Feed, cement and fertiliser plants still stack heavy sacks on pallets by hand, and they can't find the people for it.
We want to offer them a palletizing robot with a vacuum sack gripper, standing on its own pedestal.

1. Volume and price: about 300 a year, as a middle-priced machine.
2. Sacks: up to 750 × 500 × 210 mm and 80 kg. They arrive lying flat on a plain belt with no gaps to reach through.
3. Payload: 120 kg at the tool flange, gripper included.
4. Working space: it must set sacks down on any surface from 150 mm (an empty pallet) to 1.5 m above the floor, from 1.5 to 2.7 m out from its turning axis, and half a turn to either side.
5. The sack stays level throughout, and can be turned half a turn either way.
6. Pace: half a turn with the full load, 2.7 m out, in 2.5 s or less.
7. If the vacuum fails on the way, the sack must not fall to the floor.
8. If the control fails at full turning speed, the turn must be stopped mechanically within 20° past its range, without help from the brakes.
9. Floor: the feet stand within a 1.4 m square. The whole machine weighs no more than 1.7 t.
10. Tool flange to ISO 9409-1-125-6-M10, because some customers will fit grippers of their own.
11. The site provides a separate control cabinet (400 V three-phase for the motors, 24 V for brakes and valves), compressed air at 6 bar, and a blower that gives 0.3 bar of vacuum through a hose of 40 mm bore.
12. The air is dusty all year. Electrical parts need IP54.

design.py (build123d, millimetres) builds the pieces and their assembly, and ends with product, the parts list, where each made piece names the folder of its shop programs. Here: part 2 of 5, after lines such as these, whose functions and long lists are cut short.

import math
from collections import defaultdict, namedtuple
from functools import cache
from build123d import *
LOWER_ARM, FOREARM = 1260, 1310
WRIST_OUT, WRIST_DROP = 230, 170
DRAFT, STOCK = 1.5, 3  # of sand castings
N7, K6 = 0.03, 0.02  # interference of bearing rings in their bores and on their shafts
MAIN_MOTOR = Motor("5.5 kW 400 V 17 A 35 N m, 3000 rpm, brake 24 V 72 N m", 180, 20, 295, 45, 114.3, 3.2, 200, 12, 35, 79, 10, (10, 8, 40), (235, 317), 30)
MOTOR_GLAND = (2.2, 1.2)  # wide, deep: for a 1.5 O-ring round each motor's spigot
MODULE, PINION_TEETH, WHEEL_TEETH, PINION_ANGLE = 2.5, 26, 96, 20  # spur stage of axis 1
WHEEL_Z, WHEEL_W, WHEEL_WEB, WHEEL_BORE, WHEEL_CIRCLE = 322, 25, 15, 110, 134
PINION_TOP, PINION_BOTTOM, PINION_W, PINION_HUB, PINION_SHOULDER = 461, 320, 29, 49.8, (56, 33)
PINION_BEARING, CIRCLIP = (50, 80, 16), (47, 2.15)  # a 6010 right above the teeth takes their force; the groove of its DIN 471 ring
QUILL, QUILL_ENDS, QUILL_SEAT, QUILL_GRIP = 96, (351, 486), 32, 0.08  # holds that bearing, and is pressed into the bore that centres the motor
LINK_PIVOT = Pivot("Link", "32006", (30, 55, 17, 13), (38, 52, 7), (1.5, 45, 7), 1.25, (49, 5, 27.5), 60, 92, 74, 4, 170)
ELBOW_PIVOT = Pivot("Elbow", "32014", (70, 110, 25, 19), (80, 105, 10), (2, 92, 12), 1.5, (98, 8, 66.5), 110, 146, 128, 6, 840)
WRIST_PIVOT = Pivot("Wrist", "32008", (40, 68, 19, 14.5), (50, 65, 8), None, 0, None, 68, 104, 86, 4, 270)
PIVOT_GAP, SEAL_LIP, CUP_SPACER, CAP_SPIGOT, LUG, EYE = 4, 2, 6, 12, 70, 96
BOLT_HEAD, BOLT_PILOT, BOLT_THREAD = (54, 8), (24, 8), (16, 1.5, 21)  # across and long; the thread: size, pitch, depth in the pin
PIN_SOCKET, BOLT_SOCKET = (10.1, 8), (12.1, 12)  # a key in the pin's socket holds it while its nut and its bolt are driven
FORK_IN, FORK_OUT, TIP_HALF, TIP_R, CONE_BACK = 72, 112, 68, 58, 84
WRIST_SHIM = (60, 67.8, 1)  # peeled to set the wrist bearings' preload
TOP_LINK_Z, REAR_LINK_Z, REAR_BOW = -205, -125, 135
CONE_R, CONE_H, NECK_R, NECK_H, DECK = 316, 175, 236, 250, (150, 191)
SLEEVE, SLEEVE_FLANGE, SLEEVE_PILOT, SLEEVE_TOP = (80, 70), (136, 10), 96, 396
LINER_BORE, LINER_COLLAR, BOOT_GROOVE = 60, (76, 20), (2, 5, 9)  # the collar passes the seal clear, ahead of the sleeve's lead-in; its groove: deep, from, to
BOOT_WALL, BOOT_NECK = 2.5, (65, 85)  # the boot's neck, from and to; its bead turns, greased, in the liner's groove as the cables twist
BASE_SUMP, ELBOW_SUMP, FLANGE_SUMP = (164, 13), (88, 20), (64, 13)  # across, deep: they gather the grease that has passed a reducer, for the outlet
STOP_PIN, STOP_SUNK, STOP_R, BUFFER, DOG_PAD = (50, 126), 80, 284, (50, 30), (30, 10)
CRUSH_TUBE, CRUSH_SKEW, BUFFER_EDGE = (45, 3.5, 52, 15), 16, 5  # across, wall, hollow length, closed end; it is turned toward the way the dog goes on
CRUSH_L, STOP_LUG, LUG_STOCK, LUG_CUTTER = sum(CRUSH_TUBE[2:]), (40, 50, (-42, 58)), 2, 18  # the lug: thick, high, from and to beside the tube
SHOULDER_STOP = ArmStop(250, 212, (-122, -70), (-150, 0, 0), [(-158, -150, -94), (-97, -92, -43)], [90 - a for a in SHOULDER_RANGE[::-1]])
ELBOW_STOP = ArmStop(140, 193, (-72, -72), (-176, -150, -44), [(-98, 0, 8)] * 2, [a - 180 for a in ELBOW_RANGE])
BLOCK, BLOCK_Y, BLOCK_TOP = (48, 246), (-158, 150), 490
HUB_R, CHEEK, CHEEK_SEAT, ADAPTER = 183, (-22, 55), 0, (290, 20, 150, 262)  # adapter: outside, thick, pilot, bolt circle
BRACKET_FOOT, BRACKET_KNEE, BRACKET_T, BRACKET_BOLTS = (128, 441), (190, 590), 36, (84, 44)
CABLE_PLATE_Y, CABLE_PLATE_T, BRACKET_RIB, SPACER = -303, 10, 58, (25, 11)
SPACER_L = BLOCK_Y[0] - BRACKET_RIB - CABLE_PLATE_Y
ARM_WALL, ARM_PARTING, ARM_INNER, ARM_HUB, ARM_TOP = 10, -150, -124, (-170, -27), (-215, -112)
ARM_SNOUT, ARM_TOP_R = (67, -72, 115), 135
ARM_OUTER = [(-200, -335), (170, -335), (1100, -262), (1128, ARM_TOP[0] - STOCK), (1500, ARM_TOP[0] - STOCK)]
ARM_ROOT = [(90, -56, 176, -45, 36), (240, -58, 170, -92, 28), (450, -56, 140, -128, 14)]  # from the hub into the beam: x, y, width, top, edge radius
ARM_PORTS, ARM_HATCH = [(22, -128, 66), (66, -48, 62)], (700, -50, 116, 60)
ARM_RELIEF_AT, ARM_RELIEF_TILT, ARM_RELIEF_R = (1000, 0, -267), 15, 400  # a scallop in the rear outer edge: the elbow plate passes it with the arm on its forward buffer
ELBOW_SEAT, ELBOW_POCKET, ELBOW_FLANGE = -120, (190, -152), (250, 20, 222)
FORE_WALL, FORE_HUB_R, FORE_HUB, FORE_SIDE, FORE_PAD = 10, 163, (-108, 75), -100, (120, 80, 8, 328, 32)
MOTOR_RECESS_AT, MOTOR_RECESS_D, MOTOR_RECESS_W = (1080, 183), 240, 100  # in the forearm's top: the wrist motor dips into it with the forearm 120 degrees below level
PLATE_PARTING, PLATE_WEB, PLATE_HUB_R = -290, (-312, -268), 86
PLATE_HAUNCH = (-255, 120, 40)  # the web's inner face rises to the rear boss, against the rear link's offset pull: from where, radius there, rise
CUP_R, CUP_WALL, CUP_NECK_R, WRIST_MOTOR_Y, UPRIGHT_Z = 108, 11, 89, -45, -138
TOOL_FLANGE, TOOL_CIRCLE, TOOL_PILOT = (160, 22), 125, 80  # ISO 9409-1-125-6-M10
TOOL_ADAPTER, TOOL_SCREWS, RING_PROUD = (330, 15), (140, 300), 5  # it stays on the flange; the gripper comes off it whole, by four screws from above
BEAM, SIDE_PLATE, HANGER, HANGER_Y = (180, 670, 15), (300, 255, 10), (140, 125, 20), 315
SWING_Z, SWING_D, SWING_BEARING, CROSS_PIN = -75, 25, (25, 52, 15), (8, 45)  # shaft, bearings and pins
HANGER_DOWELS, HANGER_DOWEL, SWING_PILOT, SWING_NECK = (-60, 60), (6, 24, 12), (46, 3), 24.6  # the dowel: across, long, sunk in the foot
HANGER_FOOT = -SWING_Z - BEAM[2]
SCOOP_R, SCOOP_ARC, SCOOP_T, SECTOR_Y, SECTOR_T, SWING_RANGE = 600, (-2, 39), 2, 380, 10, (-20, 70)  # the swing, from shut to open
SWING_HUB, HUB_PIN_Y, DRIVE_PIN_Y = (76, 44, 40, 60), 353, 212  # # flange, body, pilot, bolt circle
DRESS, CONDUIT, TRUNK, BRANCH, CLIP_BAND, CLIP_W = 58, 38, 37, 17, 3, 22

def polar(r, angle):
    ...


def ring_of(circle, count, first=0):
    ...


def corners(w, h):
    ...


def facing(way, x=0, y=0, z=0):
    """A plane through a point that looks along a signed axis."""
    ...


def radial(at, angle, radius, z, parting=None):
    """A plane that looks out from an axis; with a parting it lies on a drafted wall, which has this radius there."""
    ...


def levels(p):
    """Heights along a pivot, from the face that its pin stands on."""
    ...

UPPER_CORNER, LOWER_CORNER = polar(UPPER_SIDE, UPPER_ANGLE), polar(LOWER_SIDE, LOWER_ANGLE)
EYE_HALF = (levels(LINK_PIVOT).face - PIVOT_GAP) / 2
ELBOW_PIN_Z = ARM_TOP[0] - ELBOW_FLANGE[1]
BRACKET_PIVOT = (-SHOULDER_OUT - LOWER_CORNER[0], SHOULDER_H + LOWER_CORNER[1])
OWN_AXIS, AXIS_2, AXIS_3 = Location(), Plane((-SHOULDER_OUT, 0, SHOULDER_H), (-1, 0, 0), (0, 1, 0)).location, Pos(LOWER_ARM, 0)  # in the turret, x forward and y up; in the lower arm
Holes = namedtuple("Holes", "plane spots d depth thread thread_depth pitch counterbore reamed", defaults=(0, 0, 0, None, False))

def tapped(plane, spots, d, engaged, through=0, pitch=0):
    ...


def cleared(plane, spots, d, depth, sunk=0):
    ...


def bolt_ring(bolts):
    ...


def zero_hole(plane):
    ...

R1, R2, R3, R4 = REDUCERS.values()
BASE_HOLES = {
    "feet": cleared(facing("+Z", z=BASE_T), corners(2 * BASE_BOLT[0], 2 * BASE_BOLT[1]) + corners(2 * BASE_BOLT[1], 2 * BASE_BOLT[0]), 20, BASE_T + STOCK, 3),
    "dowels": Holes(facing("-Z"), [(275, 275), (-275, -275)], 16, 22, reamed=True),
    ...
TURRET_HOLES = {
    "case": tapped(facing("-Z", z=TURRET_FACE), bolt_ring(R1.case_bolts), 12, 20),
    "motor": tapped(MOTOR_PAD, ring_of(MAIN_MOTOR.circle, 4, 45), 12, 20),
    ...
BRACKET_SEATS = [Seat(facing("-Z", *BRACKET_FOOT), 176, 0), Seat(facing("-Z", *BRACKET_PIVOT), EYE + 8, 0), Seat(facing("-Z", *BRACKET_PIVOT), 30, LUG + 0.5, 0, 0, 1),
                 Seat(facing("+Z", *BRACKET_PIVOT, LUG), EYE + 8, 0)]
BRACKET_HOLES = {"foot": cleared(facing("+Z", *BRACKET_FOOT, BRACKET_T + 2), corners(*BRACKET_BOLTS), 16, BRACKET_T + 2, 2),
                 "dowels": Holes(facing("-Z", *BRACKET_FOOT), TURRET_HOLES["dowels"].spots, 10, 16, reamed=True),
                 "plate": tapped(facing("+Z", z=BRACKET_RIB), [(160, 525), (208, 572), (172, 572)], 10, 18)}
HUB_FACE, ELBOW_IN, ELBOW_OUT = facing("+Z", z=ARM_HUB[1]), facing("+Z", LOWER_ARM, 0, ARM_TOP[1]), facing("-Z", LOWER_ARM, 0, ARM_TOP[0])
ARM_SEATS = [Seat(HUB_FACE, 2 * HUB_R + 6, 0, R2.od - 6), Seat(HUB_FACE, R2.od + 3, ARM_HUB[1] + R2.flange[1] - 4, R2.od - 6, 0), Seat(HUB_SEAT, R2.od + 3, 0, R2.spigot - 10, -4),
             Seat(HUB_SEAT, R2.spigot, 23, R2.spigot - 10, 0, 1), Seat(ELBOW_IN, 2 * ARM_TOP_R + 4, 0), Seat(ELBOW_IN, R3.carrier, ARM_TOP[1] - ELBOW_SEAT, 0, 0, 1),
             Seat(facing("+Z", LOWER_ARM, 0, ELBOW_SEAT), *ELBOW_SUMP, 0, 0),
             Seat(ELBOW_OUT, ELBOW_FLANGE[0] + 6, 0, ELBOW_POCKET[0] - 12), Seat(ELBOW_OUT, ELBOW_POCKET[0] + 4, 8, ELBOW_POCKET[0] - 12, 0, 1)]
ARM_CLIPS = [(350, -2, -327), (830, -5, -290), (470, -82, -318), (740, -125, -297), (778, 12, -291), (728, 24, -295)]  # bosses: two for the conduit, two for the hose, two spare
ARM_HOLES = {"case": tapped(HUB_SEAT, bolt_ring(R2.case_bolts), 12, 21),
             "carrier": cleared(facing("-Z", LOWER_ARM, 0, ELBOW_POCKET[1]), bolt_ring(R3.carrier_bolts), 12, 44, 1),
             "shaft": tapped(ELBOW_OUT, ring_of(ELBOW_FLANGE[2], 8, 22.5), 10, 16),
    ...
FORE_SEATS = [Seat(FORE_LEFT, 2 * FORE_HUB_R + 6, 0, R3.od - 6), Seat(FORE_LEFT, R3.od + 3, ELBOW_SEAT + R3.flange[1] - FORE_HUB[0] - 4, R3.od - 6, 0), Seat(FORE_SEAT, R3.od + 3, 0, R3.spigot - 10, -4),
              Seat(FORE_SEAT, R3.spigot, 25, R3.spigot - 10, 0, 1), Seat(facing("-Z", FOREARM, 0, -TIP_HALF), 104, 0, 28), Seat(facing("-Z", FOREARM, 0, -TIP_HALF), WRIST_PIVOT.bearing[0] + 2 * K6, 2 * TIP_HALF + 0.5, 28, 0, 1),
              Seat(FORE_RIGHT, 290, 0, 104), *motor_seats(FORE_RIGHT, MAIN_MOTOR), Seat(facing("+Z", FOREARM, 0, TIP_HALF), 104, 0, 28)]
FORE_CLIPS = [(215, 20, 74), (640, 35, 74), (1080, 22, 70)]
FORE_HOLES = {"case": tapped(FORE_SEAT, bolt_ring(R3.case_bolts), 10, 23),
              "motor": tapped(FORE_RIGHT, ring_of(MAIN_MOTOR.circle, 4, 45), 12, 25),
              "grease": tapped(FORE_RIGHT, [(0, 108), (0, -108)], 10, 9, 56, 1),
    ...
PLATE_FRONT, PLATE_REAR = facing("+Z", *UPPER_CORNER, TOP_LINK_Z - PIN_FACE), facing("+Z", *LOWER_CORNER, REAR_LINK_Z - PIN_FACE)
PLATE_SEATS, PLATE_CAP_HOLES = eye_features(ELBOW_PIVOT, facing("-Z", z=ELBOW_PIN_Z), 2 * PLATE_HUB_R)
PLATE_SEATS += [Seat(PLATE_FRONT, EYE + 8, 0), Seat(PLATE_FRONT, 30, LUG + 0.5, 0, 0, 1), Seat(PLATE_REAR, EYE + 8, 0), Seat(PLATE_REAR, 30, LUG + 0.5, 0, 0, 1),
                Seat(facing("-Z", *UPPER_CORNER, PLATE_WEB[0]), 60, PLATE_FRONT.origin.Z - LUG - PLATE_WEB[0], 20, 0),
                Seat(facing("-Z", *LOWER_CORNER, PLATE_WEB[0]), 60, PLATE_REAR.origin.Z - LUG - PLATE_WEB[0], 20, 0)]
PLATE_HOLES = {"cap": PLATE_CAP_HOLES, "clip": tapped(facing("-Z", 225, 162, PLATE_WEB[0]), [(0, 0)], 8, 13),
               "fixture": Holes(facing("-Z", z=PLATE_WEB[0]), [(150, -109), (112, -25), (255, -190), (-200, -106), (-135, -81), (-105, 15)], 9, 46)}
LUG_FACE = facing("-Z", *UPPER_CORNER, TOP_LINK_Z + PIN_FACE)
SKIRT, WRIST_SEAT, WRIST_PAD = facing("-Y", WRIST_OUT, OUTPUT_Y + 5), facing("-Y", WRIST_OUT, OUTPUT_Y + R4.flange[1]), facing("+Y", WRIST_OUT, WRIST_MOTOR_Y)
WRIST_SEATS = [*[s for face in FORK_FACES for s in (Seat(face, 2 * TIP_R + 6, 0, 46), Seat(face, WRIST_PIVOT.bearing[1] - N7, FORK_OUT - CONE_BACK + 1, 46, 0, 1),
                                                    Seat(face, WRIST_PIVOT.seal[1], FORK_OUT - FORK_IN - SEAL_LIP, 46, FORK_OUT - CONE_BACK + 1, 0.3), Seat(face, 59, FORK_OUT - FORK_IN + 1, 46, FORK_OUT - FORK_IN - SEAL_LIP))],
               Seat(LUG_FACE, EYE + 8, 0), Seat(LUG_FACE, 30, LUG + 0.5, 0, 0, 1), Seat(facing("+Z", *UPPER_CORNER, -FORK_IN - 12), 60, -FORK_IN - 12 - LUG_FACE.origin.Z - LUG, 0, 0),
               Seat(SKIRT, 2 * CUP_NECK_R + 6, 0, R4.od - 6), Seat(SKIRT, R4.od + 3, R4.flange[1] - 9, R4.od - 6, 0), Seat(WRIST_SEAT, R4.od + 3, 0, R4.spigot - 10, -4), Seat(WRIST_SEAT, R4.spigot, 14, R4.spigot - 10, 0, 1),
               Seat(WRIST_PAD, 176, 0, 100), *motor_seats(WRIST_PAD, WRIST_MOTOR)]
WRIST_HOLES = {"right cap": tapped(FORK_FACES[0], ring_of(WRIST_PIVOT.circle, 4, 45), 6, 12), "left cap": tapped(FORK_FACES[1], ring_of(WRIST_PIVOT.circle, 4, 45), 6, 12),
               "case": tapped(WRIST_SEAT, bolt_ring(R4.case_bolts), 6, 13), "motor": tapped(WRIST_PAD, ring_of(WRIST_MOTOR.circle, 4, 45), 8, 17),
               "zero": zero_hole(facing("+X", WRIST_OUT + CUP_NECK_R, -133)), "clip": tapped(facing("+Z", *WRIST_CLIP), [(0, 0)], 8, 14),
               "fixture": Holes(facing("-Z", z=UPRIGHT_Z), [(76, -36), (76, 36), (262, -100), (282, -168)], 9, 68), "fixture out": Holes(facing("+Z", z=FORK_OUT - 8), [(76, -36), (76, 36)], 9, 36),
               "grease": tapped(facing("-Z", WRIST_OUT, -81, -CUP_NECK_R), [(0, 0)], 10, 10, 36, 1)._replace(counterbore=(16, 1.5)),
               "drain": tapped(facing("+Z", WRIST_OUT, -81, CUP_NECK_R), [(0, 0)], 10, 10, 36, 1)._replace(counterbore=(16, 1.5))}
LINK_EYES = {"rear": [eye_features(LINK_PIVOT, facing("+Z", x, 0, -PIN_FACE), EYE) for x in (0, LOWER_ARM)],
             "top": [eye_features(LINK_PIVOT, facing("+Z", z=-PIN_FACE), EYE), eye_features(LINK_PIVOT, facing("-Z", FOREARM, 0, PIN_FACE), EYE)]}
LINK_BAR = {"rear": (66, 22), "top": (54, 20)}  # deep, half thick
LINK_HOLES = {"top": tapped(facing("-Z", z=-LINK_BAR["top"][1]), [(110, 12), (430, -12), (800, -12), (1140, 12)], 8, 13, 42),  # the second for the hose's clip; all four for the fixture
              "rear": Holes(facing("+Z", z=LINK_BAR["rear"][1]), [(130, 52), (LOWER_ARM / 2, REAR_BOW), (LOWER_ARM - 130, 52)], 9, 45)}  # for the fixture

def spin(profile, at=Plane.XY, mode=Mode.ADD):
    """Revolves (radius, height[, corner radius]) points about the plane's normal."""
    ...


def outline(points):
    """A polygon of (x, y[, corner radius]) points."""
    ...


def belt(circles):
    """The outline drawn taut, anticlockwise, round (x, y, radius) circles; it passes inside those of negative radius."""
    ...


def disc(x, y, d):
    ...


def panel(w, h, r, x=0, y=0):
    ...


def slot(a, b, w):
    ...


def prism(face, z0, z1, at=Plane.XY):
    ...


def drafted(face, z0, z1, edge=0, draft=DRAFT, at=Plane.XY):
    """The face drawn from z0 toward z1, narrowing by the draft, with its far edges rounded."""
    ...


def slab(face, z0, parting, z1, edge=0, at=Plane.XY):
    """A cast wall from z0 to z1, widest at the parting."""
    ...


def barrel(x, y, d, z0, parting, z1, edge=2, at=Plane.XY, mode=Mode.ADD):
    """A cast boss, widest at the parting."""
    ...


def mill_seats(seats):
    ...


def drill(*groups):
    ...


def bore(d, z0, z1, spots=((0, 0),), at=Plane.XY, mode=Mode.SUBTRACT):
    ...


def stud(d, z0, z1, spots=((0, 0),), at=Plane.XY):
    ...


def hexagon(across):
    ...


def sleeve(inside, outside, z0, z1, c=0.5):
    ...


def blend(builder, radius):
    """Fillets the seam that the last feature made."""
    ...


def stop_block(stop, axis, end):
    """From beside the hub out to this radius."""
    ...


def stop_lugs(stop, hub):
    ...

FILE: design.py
@cache
def bracket_skin():
    x, z = BRACKET_FOOT
    with BuildPart() as skin:
        add(slab(slot((x - 35, z), (x + 35, z), 98), -STOCK, 26, BRACKET_T + 2, 2.5))
        add(slab(belt([(x + 22, z + 25, 40), (*BRACKET_KNEE, 50), (*BRACKET_PIVOT, 38), (-70, 560, -195)]), 6, 26, BRACKET_T - 1, 4))
        blend(skin, 5)
        add(drafted(belt([(165, 520, 30), (*BRACKET_KNEE, 44), (*BRACKET_PIVOT, 32), (-70, 560, -202)]), 26, BRACKET_RIB, 6))
        blend(skin, 3)
        barrel(*BRACKET_PIVOT, EYE, -STOCK, 26, LUG + STOCK, 6)
    return skin.part


@cache
def make_link_bracket():
    with BuildPart() as bracket:
        add(bracket_skin())
        mill_seats(BRACKET_SEATS)
        drill(*BRACKET_HOLES.values())
    return bracket.part


def box_beam(plan, side, parting, edge):
    """A cast box beam: its plan, drafted from the parting, cut to its side view, with the long edges rounded."""
    heights = [p[1] for p in side]
    beam = (slab(plan, min(heights) - 2, parting, max(heights) + 2) & prism(outline(side), -400, 400, Plane.XZ)).solid()
    lids = [f for f in beam.faces() if abs(f.normal_at().Z) > 0.2]
    return beam.fillet(edge, [e for f in lids for e in f.edges() if sum(e.is_same(k) for g in lids for k in g.edges()) == 1])


def arm_plan(wall=0):
    circles = [ARM_SNOUT, (1090, -35, 120), (LOWER_ARM, 0, ARM_TOP_R), (960, 578, -500), (560, -425, 500)]
    return belt([(x, y, r - wall) for x, y, r in circles])


def arm_relief(wall=0):
    bore(2 * (ARM_RELIEF_R + wall), -150, 150, [(0, -ARM_RELIEF_R)], Plane(Pos(ARM_RELIEF_AT) * Rot(90 + ARM_RELIEF_TILT, 0, 0)))


@cache
def lower_arm_skin():
    side = [ARM_OUTER[0], (*ARM_OUTER[1], 900), (1500, -230.6), (1500, ARM_INNER), (-200, ARM_INNER)]
    with BuildPart() as skin:
        add(box_beam(arm_plan(), side, ARM_PARTING, 24))
        add(prism(outline([(1070, -312), (*ARM_OUTER[3], 8), ARM_OUTER[4], (1500, -312)]), -300, 300, Plane.XZ), mode=Mode.SUBTRACT)
        arm_relief()
        blend(skin, 12)
        barrel(LOWER_ARM, 0, 2 * ARM_TOP_R - 8, -170, ARM_PARTING, ARM_TOP[1] + STOCK)
        blend(skin, 8)
        spin([(0, ARM_HUB[0]), (HUB_R - 35, ARM_HUB[0], 40), (HUB_R + 1.2, ARM_PARTING - 12, 15), (HUB_R - 2.3, ARM_HUB[1] + STOCK, 2), (0, ARM_HUB[1] + STOCK)])
        blend(skin, 12)
        loft([Plane.YZ.offset(x) * outline([(y - w / 2, ARM_PARTING), (y + w / 2, ARM_PARTING), (y + w / 2 - 10, top, r), (y - w / 2 + 10, top, r)]) for x, y, w, top, r in ARM_ROOT])
        for x, y, z in ARM_CLIPS:
            add(drafted(disc(x, y, 40), z + 12, z, 2, 15))
            blend(skin, 5)
        stop_lugs(SHOULDER_STOP, HUB_R)
        add(slab(outline([(1010, 60, 8), (1190, 60, 8), (1210, 105, 8), (1106, 172, 12), (1062, 124, 30)]), ELBOW_STOP.block[0], ARM_PARTING, ARM_INNER - 2, 5))  # the ear under the elbow's stop
        stop_block(ELBOW_STOP, AXIS_3, ELBOW_STOP.radius + 29)
    return skin.part


@cache
def lower_arm_rooms():
    side = [(-200, -335 + ARM_WALL), (170, -335 + ARM_WALL, 900), (1500, -230.6 + ARM_WALL), (1500, ARM_INNER - ARM_WALL), (-200, ARM_INNER - ARM_WALL)]
    x, y, long, wide = ARM_HATCH
    with BuildPart() as room:
        add(box_beam(arm_plan(ARM_WALL), side, ARM_PARTING - 5, 13).split(facing("-X", 1180)))
        add(prism(outline([(1054, -312), (1122, ARM_TOP[0] + ARM_WALL, 10), (1500, ARM_TOP[0] + ARM_WALL), (1500, -312)]), -300, 300, Plane.XZ), mode=Mode.SUBTRACT)
        arm_relief(ARM_WALL)
        blend(room, 4)
        bore(ELBOW_FLANGE[0], -300, 0, [(LOWER_ARM, 0)])
        bore(2 * HUB_R + 10, ARM_HUB[0] - 2, 0)
        for px, py, d in ARM_PORTS:
            add(drafted(disc(px, py, d + 2), -300, -375))
        add(drafted(slot((x - (long - wide) / 2, y), (x + (long - wide) / 2, y), wide + 1), ARM_INNER - 20, ARM_INNER + 40))
    with BuildPart() as hub:
        spin([(0, 25), (R2.od / 2 - 3, 25), (R2.od / 2 - 1.5, STOCK), (R2.od / 2 - 1.5, -62), (R2.spigot / 2 - STOCK, -62), (R2.spigot / 2 - STOCK, -119, 6), (0, -119)], HUB_FACE)
    with BuildPart() as pocket:
        spin([(0, 25), (ELBOW_POCKET[0] / 2 - 1.5, 25), (ELBOW_POCKET[0] / 2, STOCK), (ELBOW_POCKET[0] / 2, ARM_TOP[0] - ELBOW_POCKET[1], 3), (0, ARM_TOP[0] - ELBOW_POCKET[1])], ELBOW_OUT)
    return room.part, hub.part, pocket.part


@cache
def make_lower_arm():
    with BuildPart() as arm:
        add(lower_arm_skin())
        add(lower_arm_rooms(), mode=Mode.SUBTRACT)
        mill_seats(ARM_SEATS)
        drill(*ARM_HOLES.values())
    return arm.part


def forearm_beam(wall, edge):
    plan = belt([(x, y, r - wall) for x, y, r in [(0, 0, FORE_HUB_R - 3), (470, -860, -800), (FOREARM, 0, TIP_R), (150, -242, 400)]])
    return box_beam(plan, [(-200, wall + FORE_SIDE), (240, wall + FORE_SIDE, 600), (460, wall - 76, 900), (1400, wall - 62), (1400, 62 - wall), (150, 72 - wall, 900), (-200, 72 - wall)], 0, edge)


LEFT_PORTS, RIGHT_PORTS = [(215, 8, 30), (222, -48, 30)], [(520, 30, 56), (900, 15, 56)]  # the forearm's core holes


@cache
def forearm_skin():
    with BuildPart() as skin:
        add(forearm_beam(0, 15))
        spin([(0, FORE_HUB[0] - STOCK), (FORE_HUB_R - 2, FORE_HUB[0] - STOCK), (FORE_HUB_R + 1, 0), (FORE_HUB_R - 0.5, 56, 20), (138, FORE_HUB[1] + STOCK), (0, FORE_HUB[1] + STOCK)])
        blend(skin, 8)
        barrel(FOREARM, 0, 84, -TIP_HALF - STOCK, 0, TIP_HALF + STOCK)
        blend(skin, 3)
        for x, y, z in FORE_CLIPS:
            add(drafted(disc(x, y, 40), z - 12, z, 1, 15))
        add(drafted(panel(*FORE_PAD), -76, FORE_SIDE + 1, 2, 10))
        stop_lugs(ELBOW_STOP, FORE_HUB_R)
    return skin.part


@cache
def forearm_rooms():
    with BuildPart() as room:
        add(forearm_beam(FORE_WALL, 6).split(facing("-X", FOREARM - 48)).split(facing("+X", 100)))
        bore(2 * FORE_HUB_R + 6, -120, 90)
        bore(MOTOR_RECESS_D + 2 * FORE_WALL, -120, 90, [MOTOR_RECESS_AT])
        for ports, ends in ((LEFT_PORTS, (-60, -135)), (RIGHT_PORTS, (40, 110))):
            add([drafted(disc(x, y, d + 2), *ends) for x, y, d in ports])
    with BuildPart() as hub:
        spin([(0, -135), (R3.od / 2 - 3, -135), (R3.od / 2 - 1.5, FORE_HUB[0] - STOCK), (R3.od / 2 - 1.5, -37), (R3.spigot / 2 - STOCK, -37), (R3.spigot / 2 - STOCK, 36, 8), (54, 36), (54, 78), (52, 105), (0, 105)])
    with BuildPart() as tip:
        barrel(FOREARM, 0, 35, -95, 0, 95)
    with BuildPart() as recess:
        barrel(*MOTOR_RECESS_AT, MOTOR_RECESS_D, -MOTOR_RECESS_W / 2, 0, MOTOR_RECESS_W / 2, 5)
    return room.part, hub.part, tip.part, recess.part


@cache
def make_forearm():
    with BuildPart() as arm:
        add(forearm_skin())
        add(forearm_rooms(), mode=Mode.SUBTRACT)
        mill_seats(FORE_SEATS)
        drill(*FORE_HOLES.values())
    return arm.part


@cache
def elbow_plate_skin():
    face = ELBOW_PIN_Z - levels(ELBOW_PIVOT).face
    with BuildSketch() as window:
        SlotArc(Edge.make_three_point_arc(*[(*polar(108, a), 0) for a in (55, 82, 110)]), 24)
    (outer, inner), (start, radius, rise) = PLATE_WEB, PLATE_HAUNCH
    side = [(-400, outer), (400, outer), (400, inner), (start, inner, radius), (-400, inner + rise)]
    with BuildPart() as skin:
        add(box_beam(belt([(0, 0, PLATE_HUB_R - 2), (*UPPER_CORNER, 36), (-40, 700, -555), (*LOWER_CORNER, 38)]), side, PLATE_PARTING, 6))
        for z, floor, rear_end in ((outer - 1, outer + 12, (-270, 132, 18)), (inner + 1, inner - 12, (-205, 107, 29))):
            add(drafted(belt([(112, 82, 26), (196, 142, 9)]), z, floor, 3, 10), mode=Mode.SUBTRACT)
            add(drafted(belt([(-128, 78, 42), rear_end]), z, floor, 3, 10), mode=Mode.SUBTRACT)
            add(drafted(window.sketch.face(), z, PLATE_PARTING, draft=4), mode=Mode.SUBTRACT)
        barrel(0, 0, 2 * PLATE_HUB_R, face - STOCK, PLATE_PARTING, ELBOW_PIN_Z - PIVOT_GAP + STOCK)
        blend(skin, 12)
        barrel(*UPPER_CORNER, EYE, PLATE_WEB[0], PLATE_PARTING, PLATE_FRONT.origin.Z + STOCK, 5)
        barrel(*LOWER_CORNER, EYE, PLATE_WEB[0], PLATE_PARTING, PLATE_REAR.origin.Z + STOCK)
        blend(skin, 12)
    return skin.part


@cache
def elbow_plate_rooms():
    with BuildPart() as room:
        barrel(0, 0, 95, -340, PLATE_PARTING, -212)
        for lug in (PLATE_FRONT, PLATE_REAR):
            outer = PLATE_WEB[0] - lug.origin.Z
            spin([(0, outer - 25), (26, outer - 25), (27, outer), (27, -LUG - STOCK), (12, -LUG - STOCK), (12, STOCK), (11, 25), (0, 25)], lug)
    return tuple(room.solids())


@cache
def make_elbow_plate():
    with BuildPart() as plate:
        add(elbow_plate_skin())
        add(elbow_plate_rooms(), mode=Mode.SUBTRACT)
        mill_seats(PLATE_SEATS)
        drill(*PLATE_HOLES.values())
    return plate.part


def link_strip(kind, start, end, wide):
    """A stretch of a link's bar, between two fractions of its length."""
    if kind == "top":
        return slot((start * FOREARM, 0), (end * FOREARM, 0), wide)
    with BuildSketch() as strip:
        SlotArc(Edge.make_three_point_arc((0, 0, 0), (LOWER_ARM / 2, REAR_BOW, 0), (LOWER_ARM, 0, 0)).trim(start, end), wide)
    return strip.sketch.face()


@cache
def link_skin(kind):
    deep, half = LINK_BAR[kind]
    flutes = {"rear": [(0.08, 0.46), (0.54, 0.92)], "top": [(0.125, 0.3), (0.355, 0.585), (0.635, 0.835)]}[kind]
    with BuildPart() as skin:
        add(slab(link_strip(kind, 0, 1, deep), -half, 0, half, 5))
        for start, end in flutes:
            for side in (-1, 1):
                add(drafted(link_strip(kind, start, end, deep - 24), side * (half + 1), side * 7, 3, 8), mode=Mode.SUBTRACT)
        for x in (0, FOREARM if kind == "top" else LOWER_ARM):
            barrel(x, 0, EYE, -EYE_HALF - STOCK, 0, EYE_HALF + STOCK)
            blend(skin, 8)
    return skin.part


@cache
def link_rooms(kind):
    with BuildPart() as rooms:
        for x in (0, FOREARM if kind == "top" else LOWER_ARM):
            barrel(x, 0, 41, -55, 0, 55)
    return tuple(rooms.solids())


def make_link(kind):
    with BuildPart() as link:
        add(link_skin(kind))
        add(link_rooms(kind), mode=Mode.SUBTRACT)
        for seats, holes in LINK_EYES[kind]:
            mill_seats(seats)
            drill(holes)
        drill(LINK_HOLES[kind])
    return link.part


def make_rear_link():
    return make_link("rear")


def make_top_link():
    return make_link("top")


CUP_AXIS = facing("+Y", WRIST_OUT)


@cache
def wrist_skin():
    with BuildPart() as wrist:
        spin([(0, SKIRT.origin.Y - STOCK), (CUP_NECK_R, SKIRT.origin.Y - STOCK), (CUP_NECK_R, -70, 4), (CUP_R, -62, 6), (CUP_R, 240), (0, 240)], CUP_AXIS)
        split(bisect_by=Plane((WRIST_OUT, 72, 0), z_dir=(-0.2, 1, 0.55)), keep=Keep.BOTTOM)
        frame = belt([(0, 0, TIP_R - 2), (250, -36, 22), (600, 10, -308), (*UPPER_CORNER, 38), (-50, 400, -345)])
        add(drafted(frame, -FORK_IN - 12, 2 - FORK_OUT, 8))
        upright = drafted(outline([(192, -42, 18), (266, -42, 18), (311, 130, 250), (355, 215, 18), (305, 252, 18), (192, 146, 60)]), 24 - FORK_OUT, UPRIGHT_Z - 20)
        upright = upright.split(Plane((0, 170, UPRIGHT_Z), z_dir=(0, 1, 6))).solid()  # thickens toward the lug, against the top link's offset pull
        add(upright.fillet(12, upright.faces().sort_by(Axis.Z)[0].edges()))
        add(slab(belt([(0, 0, TIP_R - 3), (215, -8, 49)]), 10 - FORK_OUT, 0, FORK_OUT - 8, 8))
        barrel(0, 0, 2 * TIP_R + 2, -FORK_OUT - STOCK, 0, FORK_OUT + STOCK, 4)
        add(drafted(disc(*UPPER_CORNER, EYE), -FORK_IN - 12, LUG_FACE.origin.Z - STOCK, 5))
        blend(wrist, 5)
        add(prism(outline([(-90, -90), (100, -90), (100, -22, 6), (190, -22, 6), (190, 250), (-90, 250)]), -FORK_IN, FORK_IN), mode=Mode.SUBTRACT)
        add(drafted(outline([(70, 0, 8), (186, -4, 8), (186, 86, 8)]), -FORK_OUT - 2, 20 - FORK_IN), mode=Mode.SUBTRACT)
    return wrist.part


@cache
def wrist_rooms():
    with BuildPart() as rooms:
        spin([(0, -160), (R4.od / 2 - 1.5, -160), (R4.od / 2 - 1.5, WRIST_SEAT.origin.Y - STOCK), (R4.spigot / 2 - STOCK, WRIST_SEAT.origin.Y - STOCK), (R4.spigot / 2 - STOCK, -74), (52, -68),
              (52, WRIST_MOTOR_Y + STOCK), (86, WRIST_MOTOR_Y + STOCK), (87, WRIST_MOTOR_Y - 3), (CUP_R - CUP_WALL, WRIST_MOTOR_Y - 3, 3), (CUP_R - CUP_WALL, 150), (91, 160), (91, 245), (70, 265), (0, 265)], CUP_AXIS)
        barrel(0, 0, 54, -130, 0, 130)
        add(drafted(disc(*UPPER_CORNER, 26), -FORK_IN, LUG_FACE.origin.Z - 25))
    return tuple(rooms.solids())


@cache
def make_wrist_housing():
    with BuildPart() as wrist:
        add(wrist_skin())
        add(wrist_rooms(), mode=Mode.SUBTRACT)
        mill_seats(WRIST_SEATS)
        drill(*WRIST_HOLES.values())
    return wrist.part


# ---- Turned pieces: half sections as (radius, height), and their holes.
def turned(profile, *holes):
    with BuildPart() as piece:
        spin(profile)
        drill(*holes)
    return piece.part


def journal(p):
    """A pin from its seal track to its end: bearing seats, relief, and the thread of the slotted nut."""
    at, r, track, pitch = levels(p), p.bearing[0] / 2, p.seal[0] / 2, p.nut[0]
    return [(track, at.back - 1.5), (track - 0.5, at.back), (r + K6 / 2, at.back), (r + K6 / 2, at.top - 2), (r - pitch * 0.8, at.top - 2), (r - pitch * 0.8, at.top + 2), (r, at.top + 2),
            (r, at.end - 1.2), (r - 1.2, at.end), (0, at.end)]


def tab_slot(p):
    """The slot for the tab washer: width, radius of its floor, and the height at which its round end begins."""
    return 2 * (p.tabs[1] // 2 + 1), p.tabs[2] - p.bearing[0] / 2 - 0.5, levels(p).top - 0.5


def cap_profile(p):
    """From the eye's face: the spigot bears on the cup and carries an O-ring."""
    spigot, high = (CAP_SPIGOT, levels(p).end - levels(p).face + 2) if p.nut else (FORK_OUT - CONE_BACK - p.bearing[2] - WRIST_SHIM[2], 3)
    r, out = p.mouth / 2 - 0.05, p.cap / 2
    land, room = p.bearing[1] / 2 - (p.bearing[1] - p.bearing[0]) * 0.08, p.tabs[0] / 2 + 1 if p.nut else r - 5
    return [(0, high), (room, high), (room, 5 - spigot), (land, 4 - spigot), (land, -spigot), (r - 0.5, -spigot), (r, 1 - spigot), (r, -3.5), (r - 1.2, -3.5), (r - 1.2, -1.5), (r, -1.5), (r, 0),
            (out, 0), (out, high + 3), (out - 2, high + 5), (0, high + 5)]


def cap_holes(p):
    top = cap_profile(p)[-1][1]
    return cleared(facing("+Z", z=top), ring_of(p.circle, p.screws, 180 / p.screws), 6, top, top - 4)


ADAPTER_ROOM = 134  # the shoulder's vent opens into it
PIN_SCREW = tapped(facing("-Z"), [(0, 0)], BOLT_THREAD[0], BOLT_PILOT[1] + BOLT_THREAD[2], pitch=BOLT_THREAD[1])
LINER_L, CIRCLIP_Z = SLEEVE_TOP - DECK[0] + SLEEVE_FLANGE[1] + 2, PINION_SHOULDER[1] + PINION_BEARING[2]


def collar_groove(foot, play=0):
    """The liner's collar from this height to past its groove; with play, the boot's bead in it."""
    r, (deep, low, high) = LINER_COLLAR[0] / 2, BOOT_GROOVE
    return [(r, foot), (r, low + play), (r - deep, low + play), (r - deep, high - play), (r, high - play)]


BOOT_INSIDE = [*collar_groove(1, 0.3), (LINER_COLLAR[0] / 2, LINER_COLLAR[1] + 2), *[(TRUNK / 2, z) for z in BOOT_NECK]]
BOOT_OUTSIDE = [(r + BOOT_WALL, z) for r, z in (BOOT_INSIDE[0], *BOOT_INSIDE[-3:])]
PROFILES = {
    "cable_boot": [*BOOT_OUTSIDE, *BOOT_INSIDE[::-1]],
    "link_pin": [(0, BOLT_PILOT[1]), *[(BOLT_PILOT[0] / 2 + r, z) for r, z in ((0.01, BOLT_PILOT[1]), (0.01, 1), (1, 0))], (21, 0), (21.5, 0.5), (21.5, 3), (LINK_PIVOT.seal[0] / 2, 3), *journal(LINK_PIVOT)],
    "link_bolt": [(0, -LUG - BOLT_HEAD[1]), *[(BOLT_HEAD[0] / 2 - r, -LUG - z) for r, z in ((2, BOLT_HEAD[1]), (0, BOLT_HEAD[1] - 2), (0, 0))], (14.99, -LUG), (14.99, -2), (14, -1),
                  *[(BOLT_PILOT[0] / 2 - r, z) for r, z in ((0.02, -1), (0.02, BOLT_PILOT[1] - 2), (1, BOLT_PILOT[1] - 1))],
                  *[(BOLT_THREAD[0] / 2 - r, BOLT_PILOT[1] + z) for r, z in ((1.15, -1), (1.15, 3), (0, 3), (0, BOLT_THREAD[2] - 1.2), (1.2, BOLT_THREAD[2]))], (0, BOLT_PILOT[1] + BOLT_THREAD[2])],
    "elbow_shaft": [(0, -14), (80, -14), (86, -26), (ELBOW_POCKET[0] / 2 + 1, -26), (ELBOW_POCKET[0] / 2 + 1.95, -25), (ELBOW_POCKET[0] / 2 + 1.95, -ELBOW_FLANGE[1]), (ELBOW_FLANGE[0] / 2, -ELBOW_FLANGE[1]),
                    (ELBOW_FLANGE[0] / 2, -2), (ELBOW_FLANGE[0] / 2 - 2, 0), (42, 0), (40, 2), *journal(ELBOW_PIVOT)],
    "wrist_shaft": [(0, -102), (19, -102), (20 + K6 / 2, -101), (20 + K6 / 2, 101), (19, 102), (0, 102)],
    "seal_sleeve": sleeve(40.05, WRIST_PIVOT.seal[0], 0, CONE_BACK - TIP_HALF, 1),
    "link_spacer": sleeve(46, 54.9, 0, CUP_SPACER), "elbow_spacer": sleeve(96, 109.9, 0, CUP_SPACER),
    "link_cap": cap_profile(LINK_PIVOT), "elbow_cap": cap_profile(ELBOW_PIVOT), "wrist_cap": cap_profile(WRIST_PIVOT),
    "crush_tube": [(0, CRUSH_TUBE[2]), *[(CRUSH_TUBE[0] / 2 - r, z) for r, z in (CRUSH_TUBE[1:3], (CRUSH_TUBE[1], 0.5), (CRUSH_TUBE[1] - 0.5, 0), (0.5, 0), (0, 0.5), (0, CRUSH_L - 2), (2, CRUSH_L))], (0, CRUSH_L)],

    "cable_sleeve": [(SLEEVE[1] / 2 + 5, -SLEEVE_FLANGE[1]), (SLEEVE_FLANGE[0] / 2, -SLEEVE_FLANGE[1]), (SLEEVE_FLANGE[0] / 2, 0), (SLEEVE_PILOT / 2 - 0.03, 0), (SLEEVE_PILOT / 2 - 0.03, 10), (45.6, 10), (45.6, 14),
                     (SLEEVE_PILOT / 2 - 0.03, 14), (SLEEVE_PILOT / 2 - 0.03, 22), (SLEEVE[0] / 2, 30), (SLEEVE[0] / 2, SLEEVE_TOP - DECK[0] - 4), (SLEEVE[0] / 2 - 1.5, SLEEVE_TOP - DECK[0]),
                     (SLEEVE[1] / 2 + 2, SLEEVE_TOP - DECK[0]), (SLEEVE[1] / 2, SLEEVE_TOP - DECK[0] - 4), (SLEEVE[1] / 2, 5 - SLEEVE_FLANGE[1])],
    "motor_adapter": [(ADAPTER_ROOM / 2, -10), (ADAPTER[2] / 2 - 0.6, -10), (ADAPTER[2] / 2 - 0.05, -9), (ADAPTER[2] / 2 - 0.05, -7), (72.6, -7), (72.6, -3), (ADAPTER[2] / 2 - 0.05, -3),
                      (ADAPTER[2] / 2 - 0.05, 0), (ADAPTER[0] / 2, 0), (ADAPTER[0] / 2, ADAPTER[1] - 3), (ADAPTER[0] / 2 - 3, ADAPTER[1]),
                      *[(MAIN_MOTOR.spigot / 2 + r, ADAPTER[1] - z) for r, z in ((MOTOR_GLAND[0], 0), MOTOR_GLAND, (0.3, MOTOR_GLAND[1]), (0.01, MOTOR_GLAND[1] + 0.3), (0.01, 4.5))], (ADAPTER_ROOM / 2, ADAPTER[1] - 4.5)],
    "tool_flange": [(0, 6), (TOOL_PILOT / 2, 6), (TOOL_PILOT / 2, 0.5), (TOOL_PILOT / 2 + 0.5, 0), (TOOL_FLANGE[0] / 2 - 1, 0), (TOOL_FLANGE[0] / 2, 1), (TOOL_FLANGE[0] / 2, TOOL_FLANGE[1]),
                    (65, TOOL_FLANGE[1]), (65, TOOL_FLANGE[1] + 4), (R4.carrier / 2 + 0.5, TOOL_FLANGE[1] + 4), (R4.carrier / 2 + 0.01, TOOL_FLANGE[1] + 3.5), (R4.carrier / 2 + 0.01, TOOL_FLANGE[1]),
                    (FLANGE_SUMP[0] / 2, TOOL_FLANGE[1]), (FLANGE_SUMP[0] / 2, TOOL_FLANGE[1] - FLANGE_SUMP[1]), (0, TOOL_FLANGE[1] - FLANGE_SUMP[1])],
    "centring_ring": sleeve(66, TOOL_PILOT - 0.03, -TOOL_ADAPTER[1] - RING_PROUD, RING_PROUD, 1),
    "stop_pin": [(0, 0), (STOP_PIN[0] / 2 - 1, 0), (STOP_PIN[0] / 2 + 0.03, 2), (STOP_PIN[0] / 2 + 0.03, STOP_PIN[1] - 2), (STOP_PIN[0] / 2 - 2, STOP_PIN[1]), (0, STOP_PIN[1])],
    "sleeve_liner": [(LINER_BORE / 2 + 3, -LINER_L), (SLEEVE[1] / 2 - 0.5, -LINER_L), (SLEEVE[1] / 2 + 0.04, 2 - LINER_L), (SLEEVE[1] / 2 + 0.04, 0), *collar_groove(0),
                     (LINER_COLLAR[0] / 2, LINER_COLLAR[1] - 6), (LINER_COLLAR[0] / 2 - 2.2, LINER_COLLAR[1]),
                     *[(LINER_BORE / 2 + r, LINER_COLLAR[1] - z) for r, z in ((4, 0), (1.5, 2), (0, 8))], (LINER_BORE / 2, 10 - LINER_L), (LINER_BORE / 2 + 1, 3 - LINER_L)],
    "pinion_quill": [(PINION_BEARING[1] / 2 + 0.5, QUILL_ENDS[0]), (QUILL / 2, QUILL_ENDS[0]), (QUILL / 2, BLOCK_TOP - QUILL_SEAT), (MAIN_MOTOR.spigot / 2 - 0.5, BLOCK_TOP - QUILL_SEAT),
                     ((MAIN_MOTOR.spigot + QUILL_GRIP) / 2, BLOCK_TOP - QUILL_SEAT + 2), ((MAIN_MOTOR.spigot + QUILL_GRIP) / 2, QUILL_ENDS[1]), (PINION_BEARING[1] / 2 + 1, QUILL_ENDS[1]),
                     *[(PINION_BEARING[1] / 2 + r, QUILL_ENDS[0] + z) for r, z in ((1, 56), (0.01, 52), (0.01, 0.5))]],
    "spur_wheel": [*sleeve(WHEEL_BORE + 0.02, MODULE * (WHEEL_TEETH + 2), 0, WHEEL_W)[:5], (77, WHEEL_W), (76, WHEEL_WEB), (WHEEL_BORE / 2 + 0.01, WHEEL_WEB), (WHEEL_BORE / 2 + 0.01, 0.5)],
    "pinion": [(9, 0), (MODULE * (PINION_TEETH + 2) / 2, 0), (MODULE * (PINION_TEETH + 2) / 2, PINION_W), (PINION_SHOULDER[0] / 2, PINION_W), (PINION_SHOULDER[0] / 2, PINION_SHOULDER[1]),
               ((PINION_BEARING[0] + K6) / 2, PINION_SHOULDER[1]), ((PINION_BEARING[0] + K6) / 2, CIRCLIP_Z), (CIRCLIP[0] / 2, CIRCLIP_Z), (CIRCLIP[0] / 2, CIRCLIP_Z + CIRCLIP[1]),
               (PINION_HUB / 2, CIRCLIP_Z + CIRCLIP[1]), (PINION_HUB / 2, PINION_TOP - PINION_BOTTOM - 1), (PINION_HUB / 2 - 1, PINION_TOP - PINION_BOTTOM),
               (18.5, PINION_TOP - PINION_BOTTOM), (17.51, PINION_TOP - PINION_BOTTOM - 1), (17.51, BLOCK_TOP - MAIN_MOTOR.shaft_l - PINION_BOTTOM), (5.5, BLOCK_TOP - MAIN_MOTOR.shaft_l - PINION_BOTTOM), (5.5, 41), (9, 41)],
    "swing_hub": [(SWING_D / 2 + 0.5, 0), (16, 0), (16, 3), (SWING_HUB[1] / 2, 3), (SWING_HUB[1] / 2, 33), (SWING_HUB[0] / 2, 33), (SWING_HUB[0] / 2, 45), (SWING_HUB[2] / 2 - 0.2, 45),
                  (SWING_HUB[2] / 2 - 0.2, 58), (SWING_HUB[2] / 2 - 1.2, 59), (SWING_D / 2 + 0.5, 59), (SWING_D / 2 + 0.015, 58.5), (SWING_D / 2 + 0.015, 0.5)]}
TURNED_HOLES = {
    "link_pin": [PIN_SCREW], "crush_tube": [tapped(facing("+Z", z=CRUSH_L), [(0, 0)], 8, CRUSH_TUBE[3])], "link_cap": [cap_holes(LINK_PIVOT)], "elbow_cap": [cap_holes(ELBOW_PIVOT)], "wrist_cap": [cap_holes(WRIST_PIVOT)],
    "elbow_shaft": [cleared(facing("+Z"), ARM_HOLES["shaft"].spots, 10, ELBOW_FLANGE[1], 11)],
    "cable_sleeve": [cleared(facing("-Z", z=-SLEEVE_FLANGE[1]), BASE_HOLES["sleeve"].spots, 6, SLEEVE_FLANGE[1])],
    "motor_adapter": [cleared(facing("+Z", z=ADAPTER[1]), TURRET_HOLES["adapter"].spots, 10, ADAPTER[1], 6), tapped(facing("+Z", z=ADAPTER[1]), ring_of(MAIN_MOTOR.circle, 4, 45), 12, ADAPTER[1]),
                      tapped(facing("-Y", 0, -ADAPTER[0] / 2, ADAPTER[1] / 2), [(0, 0)], 12, 12, (ADAPTER[0] - ADAPTER_ROOM) / 2 + 1, 1.5)],
    "tool_flange": [tapped(facing("-Z"), ring_of(TOOL_CIRCLE, 6, 30), 10, 11), Holes(facing("-Z"), [(TOOL_CIRCLE / 2, 0)], 10, 13, reamed=True),
                    cleared(facing("-Z"), bolt_ring(R4.carrier_bolts), 8, TOOL_FLANGE[1], 9), Holes(facing("+Z", z=TOOL_FLANGE[1]), [(R4.carrier_bolts[0] / 2, 0)], 8, 11, reamed=True),
                    tapped(radial(OWN_AXIS, 60, TOOL_FLANGE[0] / 2, 14), [(0, 0)], 10, 10, 50, 1), zero_hole(radial(OWN_AXIS, 180, TOOL_FLANGE[0] / 2, 14))],
    "spur_wheel": [cleared(facing("+Z", z=WHEEL_WEB), ring_of(WHEEL_CIRCLE, 6), 8, WHEEL_WEB), Holes(facing("+Z", z=WHEEL_W), ring_of(186, 6, 30), 24, WHEEL_W + 1)],
    "swing_hub": [Holes(facing("+X", SWING_HUB[1] / 2, 0, HUB_PIN_Y - HANGER_Y - HANGER[2]), [(0, 0)], CROSS_PIN[0], SWING_HUB[1] + 7, reamed=True)]}


def from_profile(name):
    return turned(PROFILES[name], *TURNED_HOLES.get(name, ()))


def slotted_pin(name, p):
    width, floor, start = tab_slot(p)
    with BuildPart() as pin:
        add(from_profile(name))
        add(prism(slot((0, start), (0, levels(p).end + width), width), floor, p.bearing[0], Plane.YZ), mode=Mode.SUBTRACT)
    return pin.part


def key_socket(plane, across, deep):
    drill(Holes(plane, [(0, 0)], across, deep + 3))
    add(prism(hexagon(across), -deep, 0, plane), mode=Mode.SUBTRACT)


def make_link_pin():
    with BuildPart() as pin:
        add(slotted_pin("link_pin", LINK_PIVOT))
        key_socket(facing("+Z", z=levels(LINK_PIVOT).end), *PIN_SOCKET)
    return pin.part


def make_link_bolt():
    with BuildPart() as bolt:
        spin(PROFILES["link_bolt"])
        key_socket(facing("-Z", z=-LUG - BOLT_HEAD[1]), *BOLT_SOCKET)
    return bolt.part


def make_elbow_shaft():
    return slotted_pin("elbow_shaft", ELBOW_PIVOT)


SHAFT_FLAT = (18, 16)  # from the axis, long: the set screw bears on it


def make_wrist_shaft():
    with BuildPart() as shaft:
        spin(PROFILES["wrist_shaft"])
        with Locations((0, SHAFT_FLAT[0], 0)):
            Box(40, 10, SHAFT_FLAT[1], align=(Align.CENTER, Align.MIN, Align.CENTER), mode=Mode.SUBTRACT)
    return shaft.part


def make_seal_sleeve():
    return from_profile("seal_sleeve")


def make_link_spacer():
    return from_profile("link_spacer")


def make_elbow_spacer():
    return from_profile("elbow_spacer")


def make_link_cap():
    return from_profile("link_cap")


def make_elbow_cap():
    return from_profile("elbow_cap")


def make_wrist_cap():
    return from_profile("wrist_cap")


def make_crush_tube():
    return from_profile("crush_tube")


def make_plate_spacer():
    with BuildPart() as spacer:
        stud(SPACER[0], 0, SPACER_L)
        bore(SPACER[1], 0, SPACER_L)
    return spacer.part


def make_cable_sleeve():
    return from_profile("cable_sleeve")


def make_sleeve_liner():
    return from_profile("sleeve_liner")


def make_cable_boot():  # sealing putty fills the gaps between the cables in its neck, and is not drawn
    return from_profile("cable_boot")


def make_stop_pin():
    return from_profile("stop_pin")


def make_pinion_quill():
    return from_profile("pinion_quill")


def make_centring_ring():
    return from_profile("centring_ring")


def make_motor_adapter():
    return from_profile("motor_adapter")


def make_tool_flange():
    return from_profile("tool_flange")


def make_swing_hub():
    return from_profile("swing_hub")


BACKLASH = 0.15  # off each gear's teeth, more than the quench warps them: the shop has no gear grinder
KEYWAY = (20.8, 44)  # the pinion's: floor from the axis, length


def teeth(count):
    """An involute gear's outline, 20 degrees, with a tooth on +x."""
    r = MODULE * count / 2
    base, root, tip = r * math.cos(math.radians(20)), r - 1.25 * MODULE, r + MODULE + 0.2
    roll = lambda q: math.degrees(math.tan(a := math.acos(min(base / q, 1))) - a)
    half = lambda q: 90 / count - math.degrees(BACKLASH / 2 / r) + roll(r) - roll(q)
    radii = [max(base, root) + (tip - max(base, root)) * k / 4 for k in range(5)]
    edges = []
    for k in range(count):
        mid = 360 * k / count
        rise, fall = ([Vector(polar(q, mid + side * half(q))) for q in radii] for side in (-1, 1))
        a, b, c = (Vector(polar(root, angle)) for angle in (mid - half(root), mid + half(root), mid + 360 / count - half(root)))
        edges += [Edge.make_spline(rise), Edge.make_line(rise[-1], fall[-1]), Edge.make_spline(fall), Edge.make_line(b, c)]
        edges += [Edge.make_line(a, rise[0]), Edge.make_line(fall[0], b)] if root < base else []
    return Face(Wire(edges))


def make_spur_wheel():
    with BuildPart() as wheel:
        add(from_profile("spur_wheel"))
        add(prism(teeth(WHEEL_TEETH), -1, WHEEL_W + 1), mode=Mode.INTERSECT)
    return wheel.part


def make_pinion():
    top = PINION_TOP - PINION_BOTTOM
    with BuildPart() as pinion:
        spin(PROFILES["pinion"])
        add(prism(teeth(PINION_TEETH), -1, top + 1), mode=Mode.INTERSECT)
        add(prism(panel(KEYWAY[0], MAIN_MOTOR.key[0], 0, KEYWAY[0] / 2), top - KEYWAY[1], top + 1), mode=Mode.SUBTRACT)
    return pinion.part


# ---- Plates: outline with its cut-outs, thickness, and the holes drilled afterwards.
def pierced(face, *cuts):
    """A face less cut-outs, and less (diameter, spots) groups of round holes."""
    return face.cut(*[f for c in cuts for f in ([disc(x, y, c[0]) for x, y in c[1]] if isinstance(c, tuple) else [c])]).face()


def on_sector(r, angle):
    return polar(r, angle - 90)


def sector_face():
    a, b = SCOOP_ARC
    with BuildSketch() as sector:
        add(belt([(0, 0, 40), (*on_sector(SCOOP_R + 80, a + 1.2), 10), (*on_sector(SCOOP_R + 80, b - 1.2), 10)]))
        Circle(SCOOP_R, mode=Mode.INTERSECT)
        add(outline([(*on_sector(50, (a + b) / 2), 30), (*on_sector(345, a + 3), 34), (*on_sector(345, b - 3), 34)]), mode=Mode.SUBTRACT)
        add(outline([(*on_sector(392, a + 3), 30), (*on_sector(562, a + 3), 30), (*on_sector(582, (a + b) / 2), 380), (*on_sector(562, b - 3), 30), (*on_sector(392, b - 3), 30)]), mode=Mode.SUBTRACT)
    return pierced(sector.sketch.face(), (SWING_HUB[2], [(0, 0)]))


def hanger_face(stock=0):
    half, low = HANGER[0] / 2, HANGER_FOOT - HANGER[1]
    return pierced(outline([(-half, HANGER_FOOT + stock), (half, HANGER_FOOT + stock), (half, low, 20), (-half, low, 20)]), (SWING_PILOT[0] - 4, [(0, 0)]))


SCOOP_SCREWS = [SCOOP_ARC[0] + 3 + k * (SCOOP_ARC[1] - SCOOP_ARC[0] - 6) / 3 for k in range(4)]
SIDE_SCREWS, HANGER_SCREWS, VALVE_Y, VALVE_SCREWS = (-120, 0, 120), (-45, 45), -215, corners(120, 60)[::3]
LIFT_SCREWS, BUSH_SCREWS, PORT_SCREWS = corners(56.5, 56.5), ring_of(43, 4, 45), ring_of(80, 3, 60)
GUARD_SCREWS = [(-72, y) for y in (-120, 0, 120)]
PLATE_CLIPS = [(-25, 464), (150, 482), (105, 562)]


def edge_holes(half, z, spots, d, engaged):
    return [tapped(facing(way, side * half, 0, z), [(u, 0) for u in spots], d, engaged) for way, side in (("+X", 1), ("-X", -1))]
